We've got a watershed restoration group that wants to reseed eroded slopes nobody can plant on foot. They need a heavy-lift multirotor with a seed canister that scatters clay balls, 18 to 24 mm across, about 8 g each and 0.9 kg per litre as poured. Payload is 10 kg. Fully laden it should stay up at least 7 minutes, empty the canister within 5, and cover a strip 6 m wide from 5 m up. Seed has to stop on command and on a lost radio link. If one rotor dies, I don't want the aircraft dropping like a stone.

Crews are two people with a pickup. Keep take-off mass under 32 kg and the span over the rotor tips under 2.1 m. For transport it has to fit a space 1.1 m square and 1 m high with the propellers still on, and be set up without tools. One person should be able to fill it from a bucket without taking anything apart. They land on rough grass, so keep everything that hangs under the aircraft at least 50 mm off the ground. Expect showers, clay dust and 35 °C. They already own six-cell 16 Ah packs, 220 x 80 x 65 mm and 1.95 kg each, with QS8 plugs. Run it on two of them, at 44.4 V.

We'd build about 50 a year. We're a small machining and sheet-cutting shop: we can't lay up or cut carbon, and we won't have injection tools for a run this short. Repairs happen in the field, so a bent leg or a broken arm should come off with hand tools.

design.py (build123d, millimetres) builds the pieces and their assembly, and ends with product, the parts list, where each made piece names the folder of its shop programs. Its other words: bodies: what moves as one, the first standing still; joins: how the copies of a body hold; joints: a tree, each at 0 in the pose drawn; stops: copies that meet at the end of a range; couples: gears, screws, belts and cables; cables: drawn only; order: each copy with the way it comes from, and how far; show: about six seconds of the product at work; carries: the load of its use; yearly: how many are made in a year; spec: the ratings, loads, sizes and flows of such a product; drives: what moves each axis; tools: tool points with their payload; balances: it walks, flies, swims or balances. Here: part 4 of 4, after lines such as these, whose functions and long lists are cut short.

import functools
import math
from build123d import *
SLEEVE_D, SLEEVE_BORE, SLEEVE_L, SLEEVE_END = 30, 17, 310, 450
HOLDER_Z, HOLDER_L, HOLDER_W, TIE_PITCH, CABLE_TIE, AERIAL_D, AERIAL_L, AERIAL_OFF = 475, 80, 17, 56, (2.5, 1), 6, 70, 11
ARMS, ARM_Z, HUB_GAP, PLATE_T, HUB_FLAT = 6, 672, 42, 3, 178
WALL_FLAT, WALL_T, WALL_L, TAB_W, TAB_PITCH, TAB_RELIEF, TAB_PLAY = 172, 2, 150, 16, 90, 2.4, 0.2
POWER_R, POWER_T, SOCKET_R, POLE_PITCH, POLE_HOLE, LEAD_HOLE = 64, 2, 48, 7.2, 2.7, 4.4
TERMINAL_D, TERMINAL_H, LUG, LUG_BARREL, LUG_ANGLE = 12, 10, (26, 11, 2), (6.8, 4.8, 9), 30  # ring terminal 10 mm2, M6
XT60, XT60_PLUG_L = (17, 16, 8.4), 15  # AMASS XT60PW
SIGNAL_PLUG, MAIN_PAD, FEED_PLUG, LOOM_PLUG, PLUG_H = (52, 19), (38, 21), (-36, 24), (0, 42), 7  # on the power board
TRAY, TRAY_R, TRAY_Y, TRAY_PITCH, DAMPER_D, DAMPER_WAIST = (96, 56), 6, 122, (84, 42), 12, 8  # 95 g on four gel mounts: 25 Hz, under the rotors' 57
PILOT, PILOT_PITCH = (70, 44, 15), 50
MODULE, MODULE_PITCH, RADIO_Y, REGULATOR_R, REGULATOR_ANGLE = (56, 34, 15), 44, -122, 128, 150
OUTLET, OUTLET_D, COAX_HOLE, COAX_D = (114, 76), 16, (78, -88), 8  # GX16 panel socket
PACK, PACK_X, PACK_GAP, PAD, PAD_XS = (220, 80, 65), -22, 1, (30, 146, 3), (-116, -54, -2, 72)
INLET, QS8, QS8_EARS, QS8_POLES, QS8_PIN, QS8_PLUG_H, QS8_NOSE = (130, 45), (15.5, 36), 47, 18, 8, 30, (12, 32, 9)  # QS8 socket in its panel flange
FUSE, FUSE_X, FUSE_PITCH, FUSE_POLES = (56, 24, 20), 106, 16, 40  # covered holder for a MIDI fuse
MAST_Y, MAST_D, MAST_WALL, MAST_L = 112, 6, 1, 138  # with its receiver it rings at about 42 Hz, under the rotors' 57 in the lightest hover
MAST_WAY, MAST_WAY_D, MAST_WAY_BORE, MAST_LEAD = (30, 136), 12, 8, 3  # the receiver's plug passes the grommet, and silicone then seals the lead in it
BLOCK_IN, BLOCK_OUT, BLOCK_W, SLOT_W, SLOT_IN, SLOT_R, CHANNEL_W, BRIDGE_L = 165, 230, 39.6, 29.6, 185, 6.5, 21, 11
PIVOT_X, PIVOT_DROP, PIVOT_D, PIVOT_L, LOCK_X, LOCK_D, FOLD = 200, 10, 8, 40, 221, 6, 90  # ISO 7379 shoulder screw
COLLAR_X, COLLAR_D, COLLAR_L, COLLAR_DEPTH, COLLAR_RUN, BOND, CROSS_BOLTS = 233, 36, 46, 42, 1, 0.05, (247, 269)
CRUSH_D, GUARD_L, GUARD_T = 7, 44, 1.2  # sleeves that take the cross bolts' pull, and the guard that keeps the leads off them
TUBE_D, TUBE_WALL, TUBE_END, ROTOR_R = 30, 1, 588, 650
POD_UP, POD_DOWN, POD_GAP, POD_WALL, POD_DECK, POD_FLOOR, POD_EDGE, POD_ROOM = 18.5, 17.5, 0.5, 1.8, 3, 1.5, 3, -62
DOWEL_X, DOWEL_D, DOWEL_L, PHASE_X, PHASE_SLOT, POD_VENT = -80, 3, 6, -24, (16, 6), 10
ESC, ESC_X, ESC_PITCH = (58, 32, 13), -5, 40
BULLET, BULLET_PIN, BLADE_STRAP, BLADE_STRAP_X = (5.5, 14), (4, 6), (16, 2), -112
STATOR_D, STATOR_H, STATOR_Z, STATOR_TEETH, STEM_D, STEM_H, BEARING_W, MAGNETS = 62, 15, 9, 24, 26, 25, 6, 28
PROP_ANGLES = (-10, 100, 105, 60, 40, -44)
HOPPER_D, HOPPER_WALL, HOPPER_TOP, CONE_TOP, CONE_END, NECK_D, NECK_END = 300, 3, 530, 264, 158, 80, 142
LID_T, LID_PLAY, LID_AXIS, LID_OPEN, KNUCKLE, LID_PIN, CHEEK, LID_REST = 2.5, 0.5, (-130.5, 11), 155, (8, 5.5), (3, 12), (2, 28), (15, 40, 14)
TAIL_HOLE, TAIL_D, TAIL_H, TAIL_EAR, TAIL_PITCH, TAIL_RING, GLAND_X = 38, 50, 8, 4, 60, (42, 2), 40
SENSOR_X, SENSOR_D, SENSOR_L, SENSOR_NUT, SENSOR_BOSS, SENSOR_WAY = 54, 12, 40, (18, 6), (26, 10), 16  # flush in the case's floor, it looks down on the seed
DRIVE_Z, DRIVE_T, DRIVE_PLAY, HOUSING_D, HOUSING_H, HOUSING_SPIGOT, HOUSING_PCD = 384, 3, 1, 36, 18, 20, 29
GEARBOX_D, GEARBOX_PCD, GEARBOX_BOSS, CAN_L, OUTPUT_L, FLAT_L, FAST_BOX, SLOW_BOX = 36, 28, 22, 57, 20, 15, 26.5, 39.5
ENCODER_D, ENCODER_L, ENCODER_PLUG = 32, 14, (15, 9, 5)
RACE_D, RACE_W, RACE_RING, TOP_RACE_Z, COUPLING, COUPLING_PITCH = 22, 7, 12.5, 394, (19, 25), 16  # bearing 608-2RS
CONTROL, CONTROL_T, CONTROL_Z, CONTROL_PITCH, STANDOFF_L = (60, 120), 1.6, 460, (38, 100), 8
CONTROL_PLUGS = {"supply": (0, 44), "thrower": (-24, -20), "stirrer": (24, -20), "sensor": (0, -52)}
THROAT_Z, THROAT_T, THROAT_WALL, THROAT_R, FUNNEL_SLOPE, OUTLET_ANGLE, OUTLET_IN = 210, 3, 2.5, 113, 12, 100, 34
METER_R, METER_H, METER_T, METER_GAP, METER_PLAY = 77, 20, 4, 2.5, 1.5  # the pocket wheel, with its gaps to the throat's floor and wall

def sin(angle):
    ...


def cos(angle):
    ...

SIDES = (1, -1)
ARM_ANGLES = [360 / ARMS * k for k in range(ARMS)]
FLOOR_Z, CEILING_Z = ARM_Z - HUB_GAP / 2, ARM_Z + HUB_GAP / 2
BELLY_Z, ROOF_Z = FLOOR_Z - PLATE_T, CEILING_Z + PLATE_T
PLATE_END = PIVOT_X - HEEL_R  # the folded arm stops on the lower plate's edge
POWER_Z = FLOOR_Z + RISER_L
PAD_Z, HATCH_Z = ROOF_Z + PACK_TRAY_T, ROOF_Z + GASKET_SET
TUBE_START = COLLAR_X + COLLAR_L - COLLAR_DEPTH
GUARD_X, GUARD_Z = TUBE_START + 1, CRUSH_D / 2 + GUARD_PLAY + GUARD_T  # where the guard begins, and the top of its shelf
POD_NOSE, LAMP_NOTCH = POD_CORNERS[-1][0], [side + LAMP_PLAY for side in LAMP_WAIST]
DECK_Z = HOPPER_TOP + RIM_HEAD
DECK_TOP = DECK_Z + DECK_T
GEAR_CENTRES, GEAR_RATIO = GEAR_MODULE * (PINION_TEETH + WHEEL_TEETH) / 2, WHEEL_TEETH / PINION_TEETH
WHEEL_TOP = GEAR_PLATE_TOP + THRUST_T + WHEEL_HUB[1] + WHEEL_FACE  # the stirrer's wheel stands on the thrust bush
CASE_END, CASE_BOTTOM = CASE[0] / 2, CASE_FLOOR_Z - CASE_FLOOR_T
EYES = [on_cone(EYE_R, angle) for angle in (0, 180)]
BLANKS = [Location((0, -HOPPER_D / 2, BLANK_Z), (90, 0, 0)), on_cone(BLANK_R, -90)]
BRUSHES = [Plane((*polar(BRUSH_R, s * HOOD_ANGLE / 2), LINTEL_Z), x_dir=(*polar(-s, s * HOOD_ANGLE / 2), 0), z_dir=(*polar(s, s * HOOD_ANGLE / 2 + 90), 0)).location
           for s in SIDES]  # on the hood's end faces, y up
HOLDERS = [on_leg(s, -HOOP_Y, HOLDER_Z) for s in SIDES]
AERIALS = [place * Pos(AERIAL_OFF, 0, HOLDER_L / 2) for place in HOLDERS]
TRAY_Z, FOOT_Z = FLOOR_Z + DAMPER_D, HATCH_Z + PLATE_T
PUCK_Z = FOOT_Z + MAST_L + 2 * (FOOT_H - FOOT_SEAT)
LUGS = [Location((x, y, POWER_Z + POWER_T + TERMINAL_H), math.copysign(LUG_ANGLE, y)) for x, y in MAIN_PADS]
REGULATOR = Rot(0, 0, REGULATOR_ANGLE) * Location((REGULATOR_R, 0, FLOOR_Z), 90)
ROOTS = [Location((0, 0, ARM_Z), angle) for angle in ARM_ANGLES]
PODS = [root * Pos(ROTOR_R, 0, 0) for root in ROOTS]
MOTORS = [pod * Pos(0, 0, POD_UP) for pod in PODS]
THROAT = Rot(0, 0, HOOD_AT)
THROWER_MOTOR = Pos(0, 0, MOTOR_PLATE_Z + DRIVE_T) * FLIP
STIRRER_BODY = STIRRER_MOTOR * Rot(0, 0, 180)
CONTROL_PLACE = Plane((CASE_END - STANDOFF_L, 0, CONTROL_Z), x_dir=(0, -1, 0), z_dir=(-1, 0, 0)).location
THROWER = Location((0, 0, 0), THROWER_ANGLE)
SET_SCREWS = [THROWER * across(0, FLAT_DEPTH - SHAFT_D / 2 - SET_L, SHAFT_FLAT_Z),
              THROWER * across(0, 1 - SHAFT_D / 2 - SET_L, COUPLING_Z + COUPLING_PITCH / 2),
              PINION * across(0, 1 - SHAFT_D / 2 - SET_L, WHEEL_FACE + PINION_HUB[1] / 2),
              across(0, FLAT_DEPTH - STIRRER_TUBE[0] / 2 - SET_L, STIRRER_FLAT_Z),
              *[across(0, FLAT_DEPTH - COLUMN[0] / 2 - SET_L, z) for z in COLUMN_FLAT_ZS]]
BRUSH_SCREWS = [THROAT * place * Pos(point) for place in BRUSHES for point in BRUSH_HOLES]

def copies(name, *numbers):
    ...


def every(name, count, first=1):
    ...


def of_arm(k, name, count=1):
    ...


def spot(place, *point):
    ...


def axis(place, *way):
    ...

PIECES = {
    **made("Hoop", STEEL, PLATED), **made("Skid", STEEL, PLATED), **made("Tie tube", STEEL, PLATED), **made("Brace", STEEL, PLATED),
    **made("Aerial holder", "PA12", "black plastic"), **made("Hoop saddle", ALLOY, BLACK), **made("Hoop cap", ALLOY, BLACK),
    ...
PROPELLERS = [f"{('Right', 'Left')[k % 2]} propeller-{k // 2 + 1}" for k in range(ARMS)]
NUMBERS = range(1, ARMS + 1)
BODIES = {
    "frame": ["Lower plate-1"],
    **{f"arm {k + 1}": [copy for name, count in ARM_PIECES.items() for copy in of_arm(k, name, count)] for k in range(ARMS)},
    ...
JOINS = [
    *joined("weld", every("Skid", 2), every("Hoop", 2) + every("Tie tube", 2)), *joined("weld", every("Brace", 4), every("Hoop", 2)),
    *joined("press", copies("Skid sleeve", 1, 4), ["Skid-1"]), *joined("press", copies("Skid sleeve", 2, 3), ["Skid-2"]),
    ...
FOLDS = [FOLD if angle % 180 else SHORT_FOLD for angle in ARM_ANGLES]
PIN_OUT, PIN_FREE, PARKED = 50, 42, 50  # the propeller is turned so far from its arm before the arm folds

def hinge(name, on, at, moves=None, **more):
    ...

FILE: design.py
JOINTS = [
    *[{"name": f"lock {k + 1}", "type": "slide", "on": "frame", "moves": f"pin {k + 1}", "at": spot(root, LOCK_X, 0, -PIVOT_DROP),
       "axis": axis(root, 0, -1, 0), "range": [0, PIN_OUT], "comes_out": True} for k, root in enumerate(ROOTS)],
    *[hinge(f"fold {k + 1}", "frame", spot(root, PIVOT_X, 0, -PIVOT_DROP), f"arm {k + 1}", axis=axis(root, 0, 1, 0), range=[0, FOLDS[k]],
            after={f"lock {k + 1}": PIN_FREE, f"rotor {k + 1}": (ARM_ANGLES[k] + PARKED - PROP_ANGLES[k]) % 180},
            holds_by=[f"Friction sleeve-{k + 1}", f"Pivot bush-{2 * k + 2}"]) for k, root in enumerate(ROOTS)],
    *[hinge(f"rotor {k + 1}", f"arm {k + 1}", spot(motor, 0, 0, STEM_H / 2)) for k, motor in enumerate(MOTORS)],
    hinge("thrower", "frame", [0, 0, TOP_RACE_Z]), hinge("stirrer", "frame", [0, 0, WHEEL_TOP]), hinge("pinion", "frame", [-GEAR_CENTRES, 0, DRIVE_Z]),
    hinge("lid", "frame", [0, LID_AXIS[0], DECK_TOP + LID_AXIS[1]], axis=[1, 0, 0], range=[0, LID_OPEN], holds_by="hand"),
]
STOPS = [stop for k, angle in enumerate(ARM_ANGLES) for stop in (
    {"joint": f"fold {k + 1}", "at": 0, "between": [f"Root fitting-{k + 1}", f"Hinge block-{k + 1}"]},
    {"joint": f"fold {k + 1}", "at": FOLDS[k],
     "between": [f"Root fitting-{k + 1}", "Lower plate-1"] if angle % 180 else [f"Pod belly-{k + 1}", f"Stay cord-{k // 3 + 1}"]},
    {"joint": f"lock {k + 1}", "at": 0, "between": [f"Lock pin-{k + 1}", f"Hinge block-{k + 1}"]})]
STOPS += [{"joint": "lid", "at": angle, "between": ["Filler lid-1", "Filler frame-1"]} for angle in (0, LID_OPEN)]

ABOVE, BELOW, FRONT, BEHIND, RIGHT, LEFT = [0, 0, 1], [0, 0, -1], [0, -1, 0], [0, 1, 0], [1, 0, 0], [-1, 0, 0]


def put(names, way=None, travel=25):
    return {"put": [names] if isinstance(names, str) else names, **({"from": way, "travel": travel} if way else {})}


def aside(name, steps, way, travel):
    """A group that is built on the bench, and then put in."""
    return [{"group": name, "steps": steps}, put(f"@{name}", way, travel)]


def arm_steps(k):
    out, near, far = (axis(ROOTS[k], *way) for way in (RIGHT, FRONT, BEHIND))
    bushes, washers = of_arm(k, "Pivot bush", 2), of_arm(k, "Cross washer", 4)
    return [*aside(f"arm {k + 1}", [
        put(of_arm(k, "Root fitting")), put(bushes[0], far, 10), put(bushes[1], near, 10), put(of_arm(k, "Lead bush"), axis(ROOTS[k], *LEFT), 50),
        put(of_arm(k, "Lead guard"), out, 50), put(of_arm(k, "Arm tube"), out, 50), put(of_arm(k, "Crush sleeve", 2), near, 40),
        put(washers[:2], far, 10), put(washers[2:], near, 10),
        put(of_arm(k, "Cross bolt", 2), near, 50), put(of_arm(k, "Cross nut", 2), far, 15),
        *aside(f"mount {k + 1}", [
            put(of_arm(k, "Motor mount")), put(of_arm(k, "Phase bush"), BELOW),
            put(of_arm(k, "Motor base") + of_arm(k, "Motor stator") + of_arm(k, "Motor bearing", 2) + of_arm(k, "Motor bell"), ABOVE),
            put(of_arm(k, "Motor screw", 4), BELOW)], ABOVE, 30),
        put(of_arm(k, "Mount dowel"), ABOVE, 10), put(of_arm(k, "Arm lamp"), BELOW, 20),
        *aside(f"belly {k + 1}", [
            put(of_arm(k, "Pod belly")), put(of_arm(k, "Speed controller"), ABOVE), put(of_arm(k, "Controller screw", 2), BELOW, 10),
            put(of_arm(k, "Controller plug", 2), axis(ROOTS[k], *LEFT), 8)], BELOW, 30),
        put(of_arm(k, "Pod screw", 4), BELOW, 30), {"put": of_arm(k, "Blade strap"), "in_place": "wound"}], out, 50),
        *[put(copy, near, 10) for copy in of_arm(k, "Friction sleeve") + of_arm(k, "Disc spring", 2)],
        put(of_arm(k, "Pivot screw"), near, 55), put(of_arm(k, "Pivot washer"), far, 15), put(of_arm(k, "Pivot nut"), far, 15), put(of_arm(k, "Lock pin"), near, PIN_OUT),
        put(of_arm(k, "Arm plug"), out, 12)]


CAGE_STEPS = [
    put("Skid-1"), put(every("Tie tube", 2), LEFT), put("Skid-2", LEFT), put("Hoop-1", ABOVE), put(every("Brace", 4), FRONT), put("Hoop-2", FRONT, 360),
    put(copies("Skid sleeve", 1, 2), BEHIND, SLEEVE_L), put(copies("Skid sleeve", 3, 4), FRONT, SLEEVE_L),
    *[step for n, place in enumerate(HOLDERS, 1) for step in (put(f"Aerial holder-{n}", axis(place, *RIGHT)), put(f"Aerial-{n}", axis(place), AERIAL_L + 2))],
    {"put": every("Cable tie", 4), "in_place": "tied"}]
HUB_STEPS = [
    *aside("hub floor", [
        put("Lower plate-1"), put(every("Hinge block", ARMS) + every("Hub spacer", 6) + every("Board riser", 4) + every("Damper", 4), ABOVE),
        put(every("Lower block screw", 4 * ARMS) + every("Lower spacer screw", 6) + every("Damper screw", 4), BELOW),
        *aside("power board", [put("Power board-1"), put(every("Arm socket", ARMS) + every("Arm fuse", ARMS) + every("Main terminal", 2), ABOVE)], ABOVE, 50),
        put(every("Hatch post", 4), ABOVE), put(every("Post screw", 4), BELOW),
        *aside("pilot", [put("Pilot tray-1"), put("Flight controller-1", ABOVE), put(every("Pilot screw", 2), BELOW)], ABOVE, 40),
        put(every("Tray screw", 4), ABOVE), put(["Radio-1", "Regulator-1", "Spreader socket-1"] + every("Aerial grommet", 2), ABOVE, 50),
        put(every("Module screw", 4) + ["Spreader socket nut-1"], BELOW), put(every("Hoop saddle", 4), BELOW), put(every("Saddle screw", 8), ABOVE)], ABOVE, 30),
    put(every("Hoop cap", 4), BELOW), put(every("Hoop screw", 8), BELOW, 30),
    *aside("lamp wall", [put("Lamp wall-1"), put("Status lamp-1", FRONT), put(every("Status lamp screw", 2), BEHIND)], ABOVE, 50),
    put(every("Hub wall", ARMS - 1), ABOVE, 50), *[step for k in range(ARMS) for step in arm_steps(k)],
    *aside("hub roof", [
        put("Upper plate-1"), put(every("Pack socket", 2) + ["Main fuse-1"], ABOVE), put(every("Roof screw", 4), ABOVE),
        put(every("Roof nut", 4) + every("Fuse screw", 2) + every("Hatch nut", 8), BELOW)], ABOVE, 30),
    put(every("Upper block screw", 4 * ARMS) + every("Main lug", 2), ABOVE, 50), put(every("Lug screw", 2), ABOVE, 50),
    *aside("pack tray", [put("Pack tray-1"), put("Tray ring-1", BELOW), put(every("Pack pad", len(PAD_XS)), ABOVE)], ABOVE, 30),
    put(every("Upper spacer screw", 10) + every("Hatch gasket", 2), ABOVE),
    *aside("mast", [
        put("Mast hatch-1"), put(["Mast grommet-1", "Mast foot-1"], ABOVE, 50), put(every("Roof screw", 3, 5), ABOVE), put(every("Roof nut", 3, 5), BELOW), put("Mast-1", ABOVE),
        *aside("receiver", [put("Mast foot-2"), put("Satellite receiver-1", ABOVE), put(every("Receiver screw", 3), BELOW)], ABOVE, 25),
        put("Mast screw-1", FRONT, 10), put("Mast screw-2", BEHIND, 10)], ABOVE, 25),
    put("Hatch-1", ABOVE), put(every("Hatch screw", 8), ABOVE)]
METER_STEPS = [
    put("Throat plate-1"), *[put(f"Brush insert-{n}", axis(place), 10) for n, place in enumerate(BRUSH_SCREWS, 1)],
    *aside("carrier", [put("Bearing carrier-1"), put(["Inner ring-2", "Outer ring-2"], BELOW), put("Bore circlip-1", BELOW)], BELOW, 30),
    put(every("Carrier screw", 4), ABOVE),
    {"put": ["Pocket wheel-1"], "path": [[0, 0, METER_H + 10], axis(THROAT, -2 * THROAT_R, 0, 0)]},  # it slides in under the hood and drops into its well
    *[put(f"Brush-{n}", axis(THROAT * place), 15) for n, place in enumerate(BRUSHES, 1)],
    *[put(f"Brush screw-{n}", axis(place), 15) for n, place in enumerate(BRUSH_SCREWS, 1)], put("Throat seal-1", BELOW, 40)]
DRIVE_STEPS = [
    put("Drive plate-1"), *aside("column", [put("Bearing housing-1"), put("Column-1", BELOW, 30), put("Set screw-6", FRONT, 15)], ABOVE, 200),
    put(every("Motor post", 4), ABOVE), put(every("Housing screw", 4) + every("Motor post screw", 4), BELOW),
    *aside("thrower shaft", [
        put("Thrower shaft-1"), put("Circlip-1", ABOVE, 30), put(["Inner ring-1", "Outer ring-1"], ABOVE, 30), put("Circlip-2", ABOVE)], ABOVE, 390),
    put("Coupling-1", ABOVE, 40),
    *aside("thrower motor", [put("Motor plate-1"), put(["Thrower motor-1", "Thrower motor shaft-1"], ABOVE), put(every("Thrower motor screw", 4), BELOW)], ABOVE, 30),
    put(every("Motor post screw", 4, 5), ABOVE), put(every("Set screw", 2), axis(SET_SCREWS[0]), 10),
    put(["Stirrer motor-1", "Stirrer motor shaft-1"], ABOVE, 160), put(every("Stirrer motor screw", 4), BELOW),
    put("Stirrer pinion-1", BELOW), put("Set screw-3", axis(SET_SCREWS[2]), 10),
    *aside("stirrer tube", [
        put("Stirrer tube-1"), put("Stirrer wheel-1", ABOVE), put("Set screw-4", FRONT, 10), put("Tube bush-1", ABOVE), put("Tube bush-2", BELOW)], BELOW, 320),
    *aside("gear plate", [
        put("Gear plate-1"), put(["Thrust bush-1", "Pinion bush-1"] + every("Gear post", 4), ABOVE), put(every("Gear plate screw", 4), BELOW)], BELOW, 330),
    put(every("Gear post screw", 4), ABOVE),
    *aside("case", [
        put("Drive case-1"), put(every("Lug insert", 4), ABOVE), put(["Shaft seal-1", "Sensor nut-1"], BELOW),
        put("Level sensor-1", BELOW, 45), put("Sensor nut-2", ABOVE, 200)], BELOW, 480),
    put(every("Pillar screw", 4), BELOW, 55),
    *aside("control board", [put("Control board-1"), put(every("Standoff", 4), RIGHT), put(every("Board screw", 4), LEFT)], ABOVE, 140),
    put(every("Standoff screw", 4), RIGHT),
    *aside("meter", METER_STEPS, BELOW, 270), put("Set screw-5", FRONT, 20), put("Boss screw-1", RIGHT, 30), put("Boss screw-2", LEFT, 30),
    put("Drive pin-1", axis(THROWER, *BEHIND), 30),
    *aside("deck", [
        put("Deck-1"), put(every("Lid nut", 2) + every("Tail nut", 2), BELOW), put(every("Hanger", 2) + ["Gland-1", "Filler frame-1"], ABOVE),
        put(every("Hanger bolt", 4) + every("Frame screw", 2) + every("Lid magnet", 2), ABOVE), put(every("Hanger nut", 4) + ["Gland nut-1"], BELOW),
        *aside("lid", [put("Filler lid-1"), put(copies("Lid magnet", 3, 4), BELOW)], ABOVE, 40), put("Lid pin-1", RIGHT, 15), put("Lid pin-2", LEFT, 15)], ABOVE, 30),
    put(every("Case screw", 4) + ["Tail ring-1"], ABOVE), put("Tail cap-1", ABOVE), put(every("Tail screw", 2), ABOVE)]
SPREADER_STEPS = [
    put("Hopper-1"), put(every("Rim nut", 8), ABOVE), put("Rim gasket-1", ABOVE),
    put("Hopper washer-1", FRONT, 15), put("Hopper screw-1", FRONT, 15), {"put": ["Hopper nut-1"], "path": [[0, HOPPER_D / 3, 0], [0, 0, HOPPER_TOP - CONE_TOP]]},
    put("Hopper washer-2", axis(BLANKS[1]), 15), put("Hopper screw-2", axis(BLANKS[1]), 15),
    {"put": ["Hopper nut-2"], "path": [axis(BLANKS[1], 0, 0, -25), [0, 0, HOPPER_TOP - CONE_END]]},
    *[step for n, place in enumerate(EYES, 1) for step in (
        put(f"Eye bolt-{n}", axis(place)), put(f"Eye washer-{n}", axis(place, *BELOW)), put(f"Eye nut-{n}", axis(place, *BELOW)))],
    *aside("drive", DRIVE_STEPS, ABOVE, 490), put(every("Rim screw", 4) + every("Deck screw", 4), ABOVE),
    put("Thrower-1", BELOW, 100), put("Thrower washer-1", BELOW), put("Thrower nut-1", BELOW)]
ORDER = [
    *CAGE_STEPS, *HUB_STEPS, *aside("spreader", SPREADER_STEPS, FRONT, 400),
    put(copies("Hanging screw", 1, 4), LEFT), put(copies("Hanging screw", 2, 3), RIGHT), put("Spreader plug-1", BELOW, 15),
    *[{"put": [f"Stay hook-{n}", f"Stay cord-{n}"], "in_place": "tied"} for n in (1, 2)],  # the cord is tied, and its hook then hung in the eye
    put(every("Battery pack", 2), ABOVE), {"put": every("Pack strap", 2), "in_place": "threaded"}, put(every("Pack plug", 2), ABOVE),
    put(PROPELLERS, ABOVE), put(every("Propeller cap", ARMS), ABOVE), put(every("Propeller screw", 4 * ARMS), ABOVE),
]

RED, BLACK_LEAD, GREY = "red rubber", "black rubber", "grey rubber"
LEAD_UP, BOARD_TOP, UNDER_ROOF = 5, POWER_Z + POWER_T, CEILING_Z - 7  # heights of the leads in an arm, on the power board and across the hub
COIL_X, COIL_L, COIL_R, COIL_UP = 110, 42, 11, 3  # one loose turn in the hub gives an arm's leads 45 of slack; its fold draws 35
LANYARD = [(182, -19, -25), (192, -34, -46), (213, -32, -48), (LOCK_X, -28, -19)]  # from a lower block screw to the lock pin's handle


def cable(d, finish, points, start, end, place=Location(), bodies=()):
    """A lead through points given in a place's coordinates, with its directions at the two ends."""
    points = [Vector(point) for point in points]
    ways = [Vector(start), *[(b - a).normalized() + (c - b).normalized() for a, b, c in zip(points, points[1:], points[2:])], Vector(end)]
    bodies = bodies or ["frame"] * len(points)
    return {"d": d, "finish": finish, "through": [[body, spot(place, *point), axis(place, *way.normalized())] for body, point, way in zip(bodies, points, ways)]}


def pair(points, start, end, apart):
    """A red and a black core side by side."""
    return [cable(1.6, finish, [Vector(point) + Vector(apart) * s * 0.85 for point in points], start, end) for s, finish in zip(SIDES, (RED, BLACK_LEAD))]


def arm_cables(k):
    arm, inlet = f"arm {k + 1}", ROTOR_R + ESC_X - ESC[0] / 2
    low = POD_FLOOR - POD_DOWN + ESC[2] / 2
    plug, signal = (SOCKET_R + XT60[0] - 3 + XT60_PLUG_L, BOARD_TOP + XT60[2] / 2 - ARM_Z), (*SIGNAL_PLUG, BOARD_TOP + PLUG_H - ARM_Z)

    def through(d, finish, y, hub, start):
        shelf = [(x, y, GUARD_Z + 2.5) for x in (CROSS_BOLTS[0] + 2, GUARD_X + GUARD_L)]
        tube = [(PLATE_END, y, LEAD_UP), (TUBE_START, y, LEAD_UP), *shelf, (TUBE_END - 50, y, 0), (inlet - BULLET[1] * (y != 0), y, low + 4 * (y == 0))]
        coil = [(COIL_X + COIL_L * k / 6, y + COIL_R * sin(60 * k), COIL_UP + COIL_R * cos(60 * k)) for k in range(7)]
        hub = hub + coil + [(BLOCK_IN + 5, y, LEAD_UP + 1)]
        return cable(d, finish, hub + tube, start, RIGHT, ROOTS[k], ["frame"] * len(hub) + [arm] * len(tube))

    return [*[through(3.4, finish, s * POLE_PITCH / 2, [(plug[0], s * POLE_PITCH / 2, plug[1]), (96, s * POLE_PITCH / 2 - 4, 2)], RIGHT)
              for s, finish in zip(SIDES, (RED, BLACK_LEAD))],
            through(2.4, GREY, 0, [signal, (62, 16, 9), (94, -4, 13)], ABOVE),
            *[cable(2.6, BLACK_LEAD, [(PHASE_X, y, low + ESC[2] / 2), (PHASE_X, y, POD_UP + STATOR_Z - 2)], ABOVE, ABOVE, PODS[k], [arm] * 2) for y in (-4.5, 0, 4.5)],
            cable(1.6, GREY, [(ESC_X + ESC[0] / 2, 0, low), (POD_NOSE - POD_WALL - 2.1, 0, -4)], RIGHT, RIGHT, PODS[k], [arm] * 2),
            cable(1.2, "stainless steel", LANYARD, FRONT, ABOVE, ROOTS[k], ["frame"] * 2 + [f"pin {k + 1}"] * 2)]


def pack_cables(s):
    """A pack's two leads, and those from its socket's outer pole to a lug on the power board and from its inner pole to the main fuse."""
    x, y, top = INLET[0], s * INLET[1], ROOF_Z + 4 + QS8_PLUG_H
    return [*[cable(6, finish, [(PACK_X + PACK[0] / 2, y + off, top + 26), (x - 20, y + off, top + 36), (x, y + off, top + 14), (x, y + off, top)], (1, 0, 0.5), BELOW)
              for off, finish in ((QS8_POLES / 2, RED), (-QS8_POLES / 2, BLACK_LEAD))],
            cable(6, (RED, BLACK_LEAD)[s < 0], [(x, y + s * QS8_POLES / 2, ROOF_Z - 8), (x - 22, y + s * 8, ARM_Z - 4), (80, s * 45, ARM_Z - 1),
                                               spot(LUGS[s < 0], LUG[0] - LUG[1] / 2, 0, LUG_BARREL[0] / 2)], BELOW, axis(LUGS[s < 0], *LEFT)),
            cable(6, (BLACK_LEAD, RED)[s < 0], [(x, y - s * QS8_POLES / 2, ROOF_Z - 8), ((x + FUSE_X) / 2, s * 28, ARM_Z - 1), (FUSE_X, s * FUSE_POLES / 2, ROOF_Z - 8),
                                               (FUSE_X, s * FUSE_POLES / 2, ROOF_Z)], BELOW, ABOVE)]


def aerial_cable(s):
    x, y = s * COAX_HOLE[0], COAX_HOLE[1]
    return cable(2.5, BLACK_LEAD, [(s * MODULE[0] / 2, RADIO_Y, FLOOR_Z + 8), (s * 62, -104, FLOOR_Z + 12), (x, y, FLOOR_Z + 2), (x, y, BELLY_Z - 6), (s * 100, y + 3, 614),
                                   (s * 150, -100, 626), (s * 205, -100, 612), (s * 228, -102, 565), AERIALS[s < 0].position], (s, 0, 0), axis(AERIALS[s < 0], *BELOW))


def board_plug(name):
    return spot(CONTROL_PLACE, *CONTROL_PLUGS[name], CONTROL_T + PLUG_H)


def motor_plug(place, gearbox):
    return spot(place, 0, -(ENCODER_D + ENCODER_PLUG[1]) / 2, -gearbox - CAN_L - ENCODER_PLUG[2])


def mast_cable():
    """It winds twice round the mast, and has a loop under the hatch, so that the hatch lifts with the lead plugged."""
    reach, top, bottom = (MAST_D + MAST_LEAD) / 2 + 0.3, PUCK_Z - 35, FOOT_Z + 50
    turns = [(reach * cos(45 + 90 * k), MAST_Y + reach * sin(45 + 90 * k), top + (bottom - top) * k / 8) for k in range(9)]
    loop = [(16, 138, CEILING_Z - 8), (-20, 138, CEILING_Z - 7), (-30, 124, CEILING_Z - 4), (-24, 112, CEILING_Z - 4), (-22, 108, PILOT_Z + PILOT[2] / 2)]
    return cable(MAST_LEAD, BLACK_LEAD, [(15.5, MAST_Y + 15.5, PUCK_Z), (12, MAST_Y + 12, PUCK_Z - 14), *turns, (22, 130, FOOT_Z + 22),
                                         (*MAST_WAY, FOOT_Z + 2), (*MAST_WAY, HATCH_Z - 2), *loop], BELOW, BELOW)


PILOT_FRONT, PILOT_Z = TRAY_Y - PILOT[1] / 2, TRAY_Z + WALL_T + PILOT[2] / 2
RADIO_WAY = [(-12, RADIO_Y + MODULE[1] / 2, FLOOR_Z + 8), (-12, -60, UNDER_ROOF), (-12, 55, UNDER_ROOF), (-12, PILOT_FRONT, PILOT_Z)]

# Rails and what hangs on them
# 44.4 V, 90 A in loaded hover and 220 A for seconds at 1.8 times the weight: two 6S packs in series through the 150 A main fuse, and 8 AWG to the
#   power board. Their anti-spark plugs are the isolator, and are pulled before the hopper is filled.
#   Each rotor: 60 A fuse and XT60 on the power board, 14 AWG pair through the arm, bullet plugs on the 60 A speed controller in the pod (15 A in hover, 43 A at most),
#   three phase leads. The loom is threaded whole, bullets first. The controller takes its throttle by the grey lead, senses the rotor by back-EMF and
#   feeds the arm's lamp. The rotors have no brake.
# 5 V, 2 A: the regulator, fused on the power board, feeds the flight controller, and through it radio, satellite receiver and status lamp.
#   The loom brings the six throttle lines, the spreader's line and the packs' voltage from the flight controller to the power board.
# 44.4 V, 3 A: fused on the power board, by the four-core lead and the GX16 plug, which grips it, to the control board in the drive case (2 A at most).
#   That makes 24 V, 5 A for the two DRV8871 bridges (thrower motor limited to 1.9 A, stirrer motor to 1.3 A: 3.2 A together), and by a converter
#   of its own 5 V, 0.5 A for its processor, the level sensor and both encoders. One six-core lead takes each motor and its encoder.
#   The processor holds both speeds; on a stall it backs the motor off, stops the pocket wheel and tells the flight controller.
# Stop: the transmitter's motor-cut switch takes all throttles to zero and stops the pocket wheel, which shuts the seed off, and the thrower.
#   On lost signal the spreader stops likewise and the aircraft flies home.
CABLES = [
    *[lead for s in SIDES for lead in pack_cables(s)], *[lead for k in range(ARMS) for lead in arm_cables(k)], *[aerial_cable(s) for s in SIDES],
    cable(4, GREY, [(*LOOM_PLUG, BOARD_TOP + PLUG_H), (6, 58, ARM_Z + 9), (12, 84, ARM_Z), (12, PILOT_FRONT, PILOT_Z)], ABOVE, BEHIND),
    *pair([(*FEED_PLUG, BOARD_TOP + PLUG_H), (-52, 31, ARM_Z + 6), (-80, 46, FLOOR_Z + 10), spot(REGULATOR, 0, MODULE[1] / 2, 8)],
          ABOVE, axis(REGULATOR, *FRONT), axis(REGULATOR, *RIGHT)),
    *pair([spot(REGULATOR, -MODULE[0] / 2, 0, 8), (-88, 102, ARM_Z), (-66, 114, ARM_Z + 11), (-48, TRAY_Y, PILOT_Z + 3), (-PILOT[0] / 2, TRAY_Y, PILOT_Z)],
          axis(REGULATOR, *LEFT), RIGHT, BEHIND),
    mast_cable(),
    *pair(RADIO_WAY, BEHIND, BEHIND, RIGHT), cable(1.6, GREY, [(x - 2.6, y, z) for x, y, z in RADIO_WAY], BEHIND, BEHIND),
    *pair([(0, -WALL_FLAT - WALL_T / 2, ARM_Z), (0, -160, ARM_Z), (-7, -95, UNDER_ROOF), (-7, 60, UNDER_ROOF), (-7, PILOT_FRONT, PILOT_Z + 3)], BEHIND, BEHIND, RIGHT),
    cable(4.5, BLACK_LEAD, [(0, 0, BOARD_TOP + PLUG_H), (20, 8, UNDER_ROOF + 1), (62, 42, UNDER_ROOF + 2), (98, 66, UNDER_ROOF - 3), (*OUTLET, FLOOR_Z + 7.5)], ABOVE, BELOW),
    cable(5.5, BLACK_LEAD, [(*OUTLET, FLOOR_Z - 40), (104, 62, 586), (80, 36, 590), (52, 10, 586), (GLAND_X, 0, DECK_TOP + 26), (GLAND_X, 0, DECK_Z - 5),
                            board_plug("supply")], BELOW, RIGHT),
    cable(3.2, GREY, [motor_plug(THROWER_MOTOR, FAST_BOX), (8, 30.5, 520), (26, 29, 490), (38, 25, 450), board_plug("thrower")], BEHIND, RIGHT),
    cable(3.2, GREY, [motor_plug(STIRRER_BODY, SLOW_BOX), (-31, -30.5, 484), (0, -29, 476), (34, -25, 448), board_plug("stirrer")], FRONT, RIGHT),
    cable(3, BLACK_LEAD, [(SENSOR_X, 0, CASE_BOTTOM + SENSOR_L), (SENSOR_X - 2, 0, DRIVE_Z - 2), (45, 0, 398), board_plug("sensor")], ABOVE, RIGHT),
]

SPIN = {f"rotor {n}": (1080, -1080)[n % 2 == 0] for n in NUMBERS}

product = {
    "name": "Heavy-lift hexacopter with seed-ball spreader",
    "yearly": 50,
    "pieces": PIECES,
    "bodies": BODIES,
    "joins": JOINS,
    "joints": JOINTS,
    "stops": STOPS,
    "couples": [{"follows": "pinion", "drive": "stirrer", "ratio": -GEAR_RATIO, "between": ["Stirrer pinion-1", "Stirrer wheel-1"]}],
    "drives": [*[{"joint": f"rotor {n}", "by": [f"Motor stator-{n}", f"Motor bell-{n}"], "rated": 1.4, "peak": 2.4, "speed": 36000} for n in NUMBERS],
               {"joint": "thrower", "by": ["Thrower motor-1", "Thrower motor shaft-1"], "rated": 0.2, "peak": 0.38, "speed": 6600},
               {"joint": "stirrer", "by": ["Stirrer motor-1", "Stirrer motor shaft-1"], "rated": 4.8, "peak": 6.2, "speed": 200}],
    "tools": [{"on": "Throat plate-1", "at": [0, 0, THROAT_Z], "payload_kg": 10}],
    "balances": True,  # it flies
    "carries": [{"on": ["Hopper-1"], "newtons": 100}],
    "cables": CABLES,
    "order": ORDER,
    "show": [{"move": {"lid": LID_OPEN}, "seconds": 0.7},
             {"move": {"lid": 0}, "light": True, "seconds": 0.6},
             {"move": SPIN, "seconds": 1, "steady": True},
             {"move": {**{name: 3 * turn for name, turn in SPIN.items()}, "thrower": 1440, "stirrer": 360}, "seconds": 2, "steady": True},
             {"move": {f"lock {n}": PIN_FREE for n in NUMBERS}, "seconds": 0.5},
             {"move": {f"fold {n}": 40 for n in NUMBERS}, "seconds": 1.4}],
    "spec": {"grams": 17000, "volts": 44.4,
             "loads": [{"on": "Motor base-1", "newtons": 86, "way": ABOVE}]},  # one rotor's full thrust
}
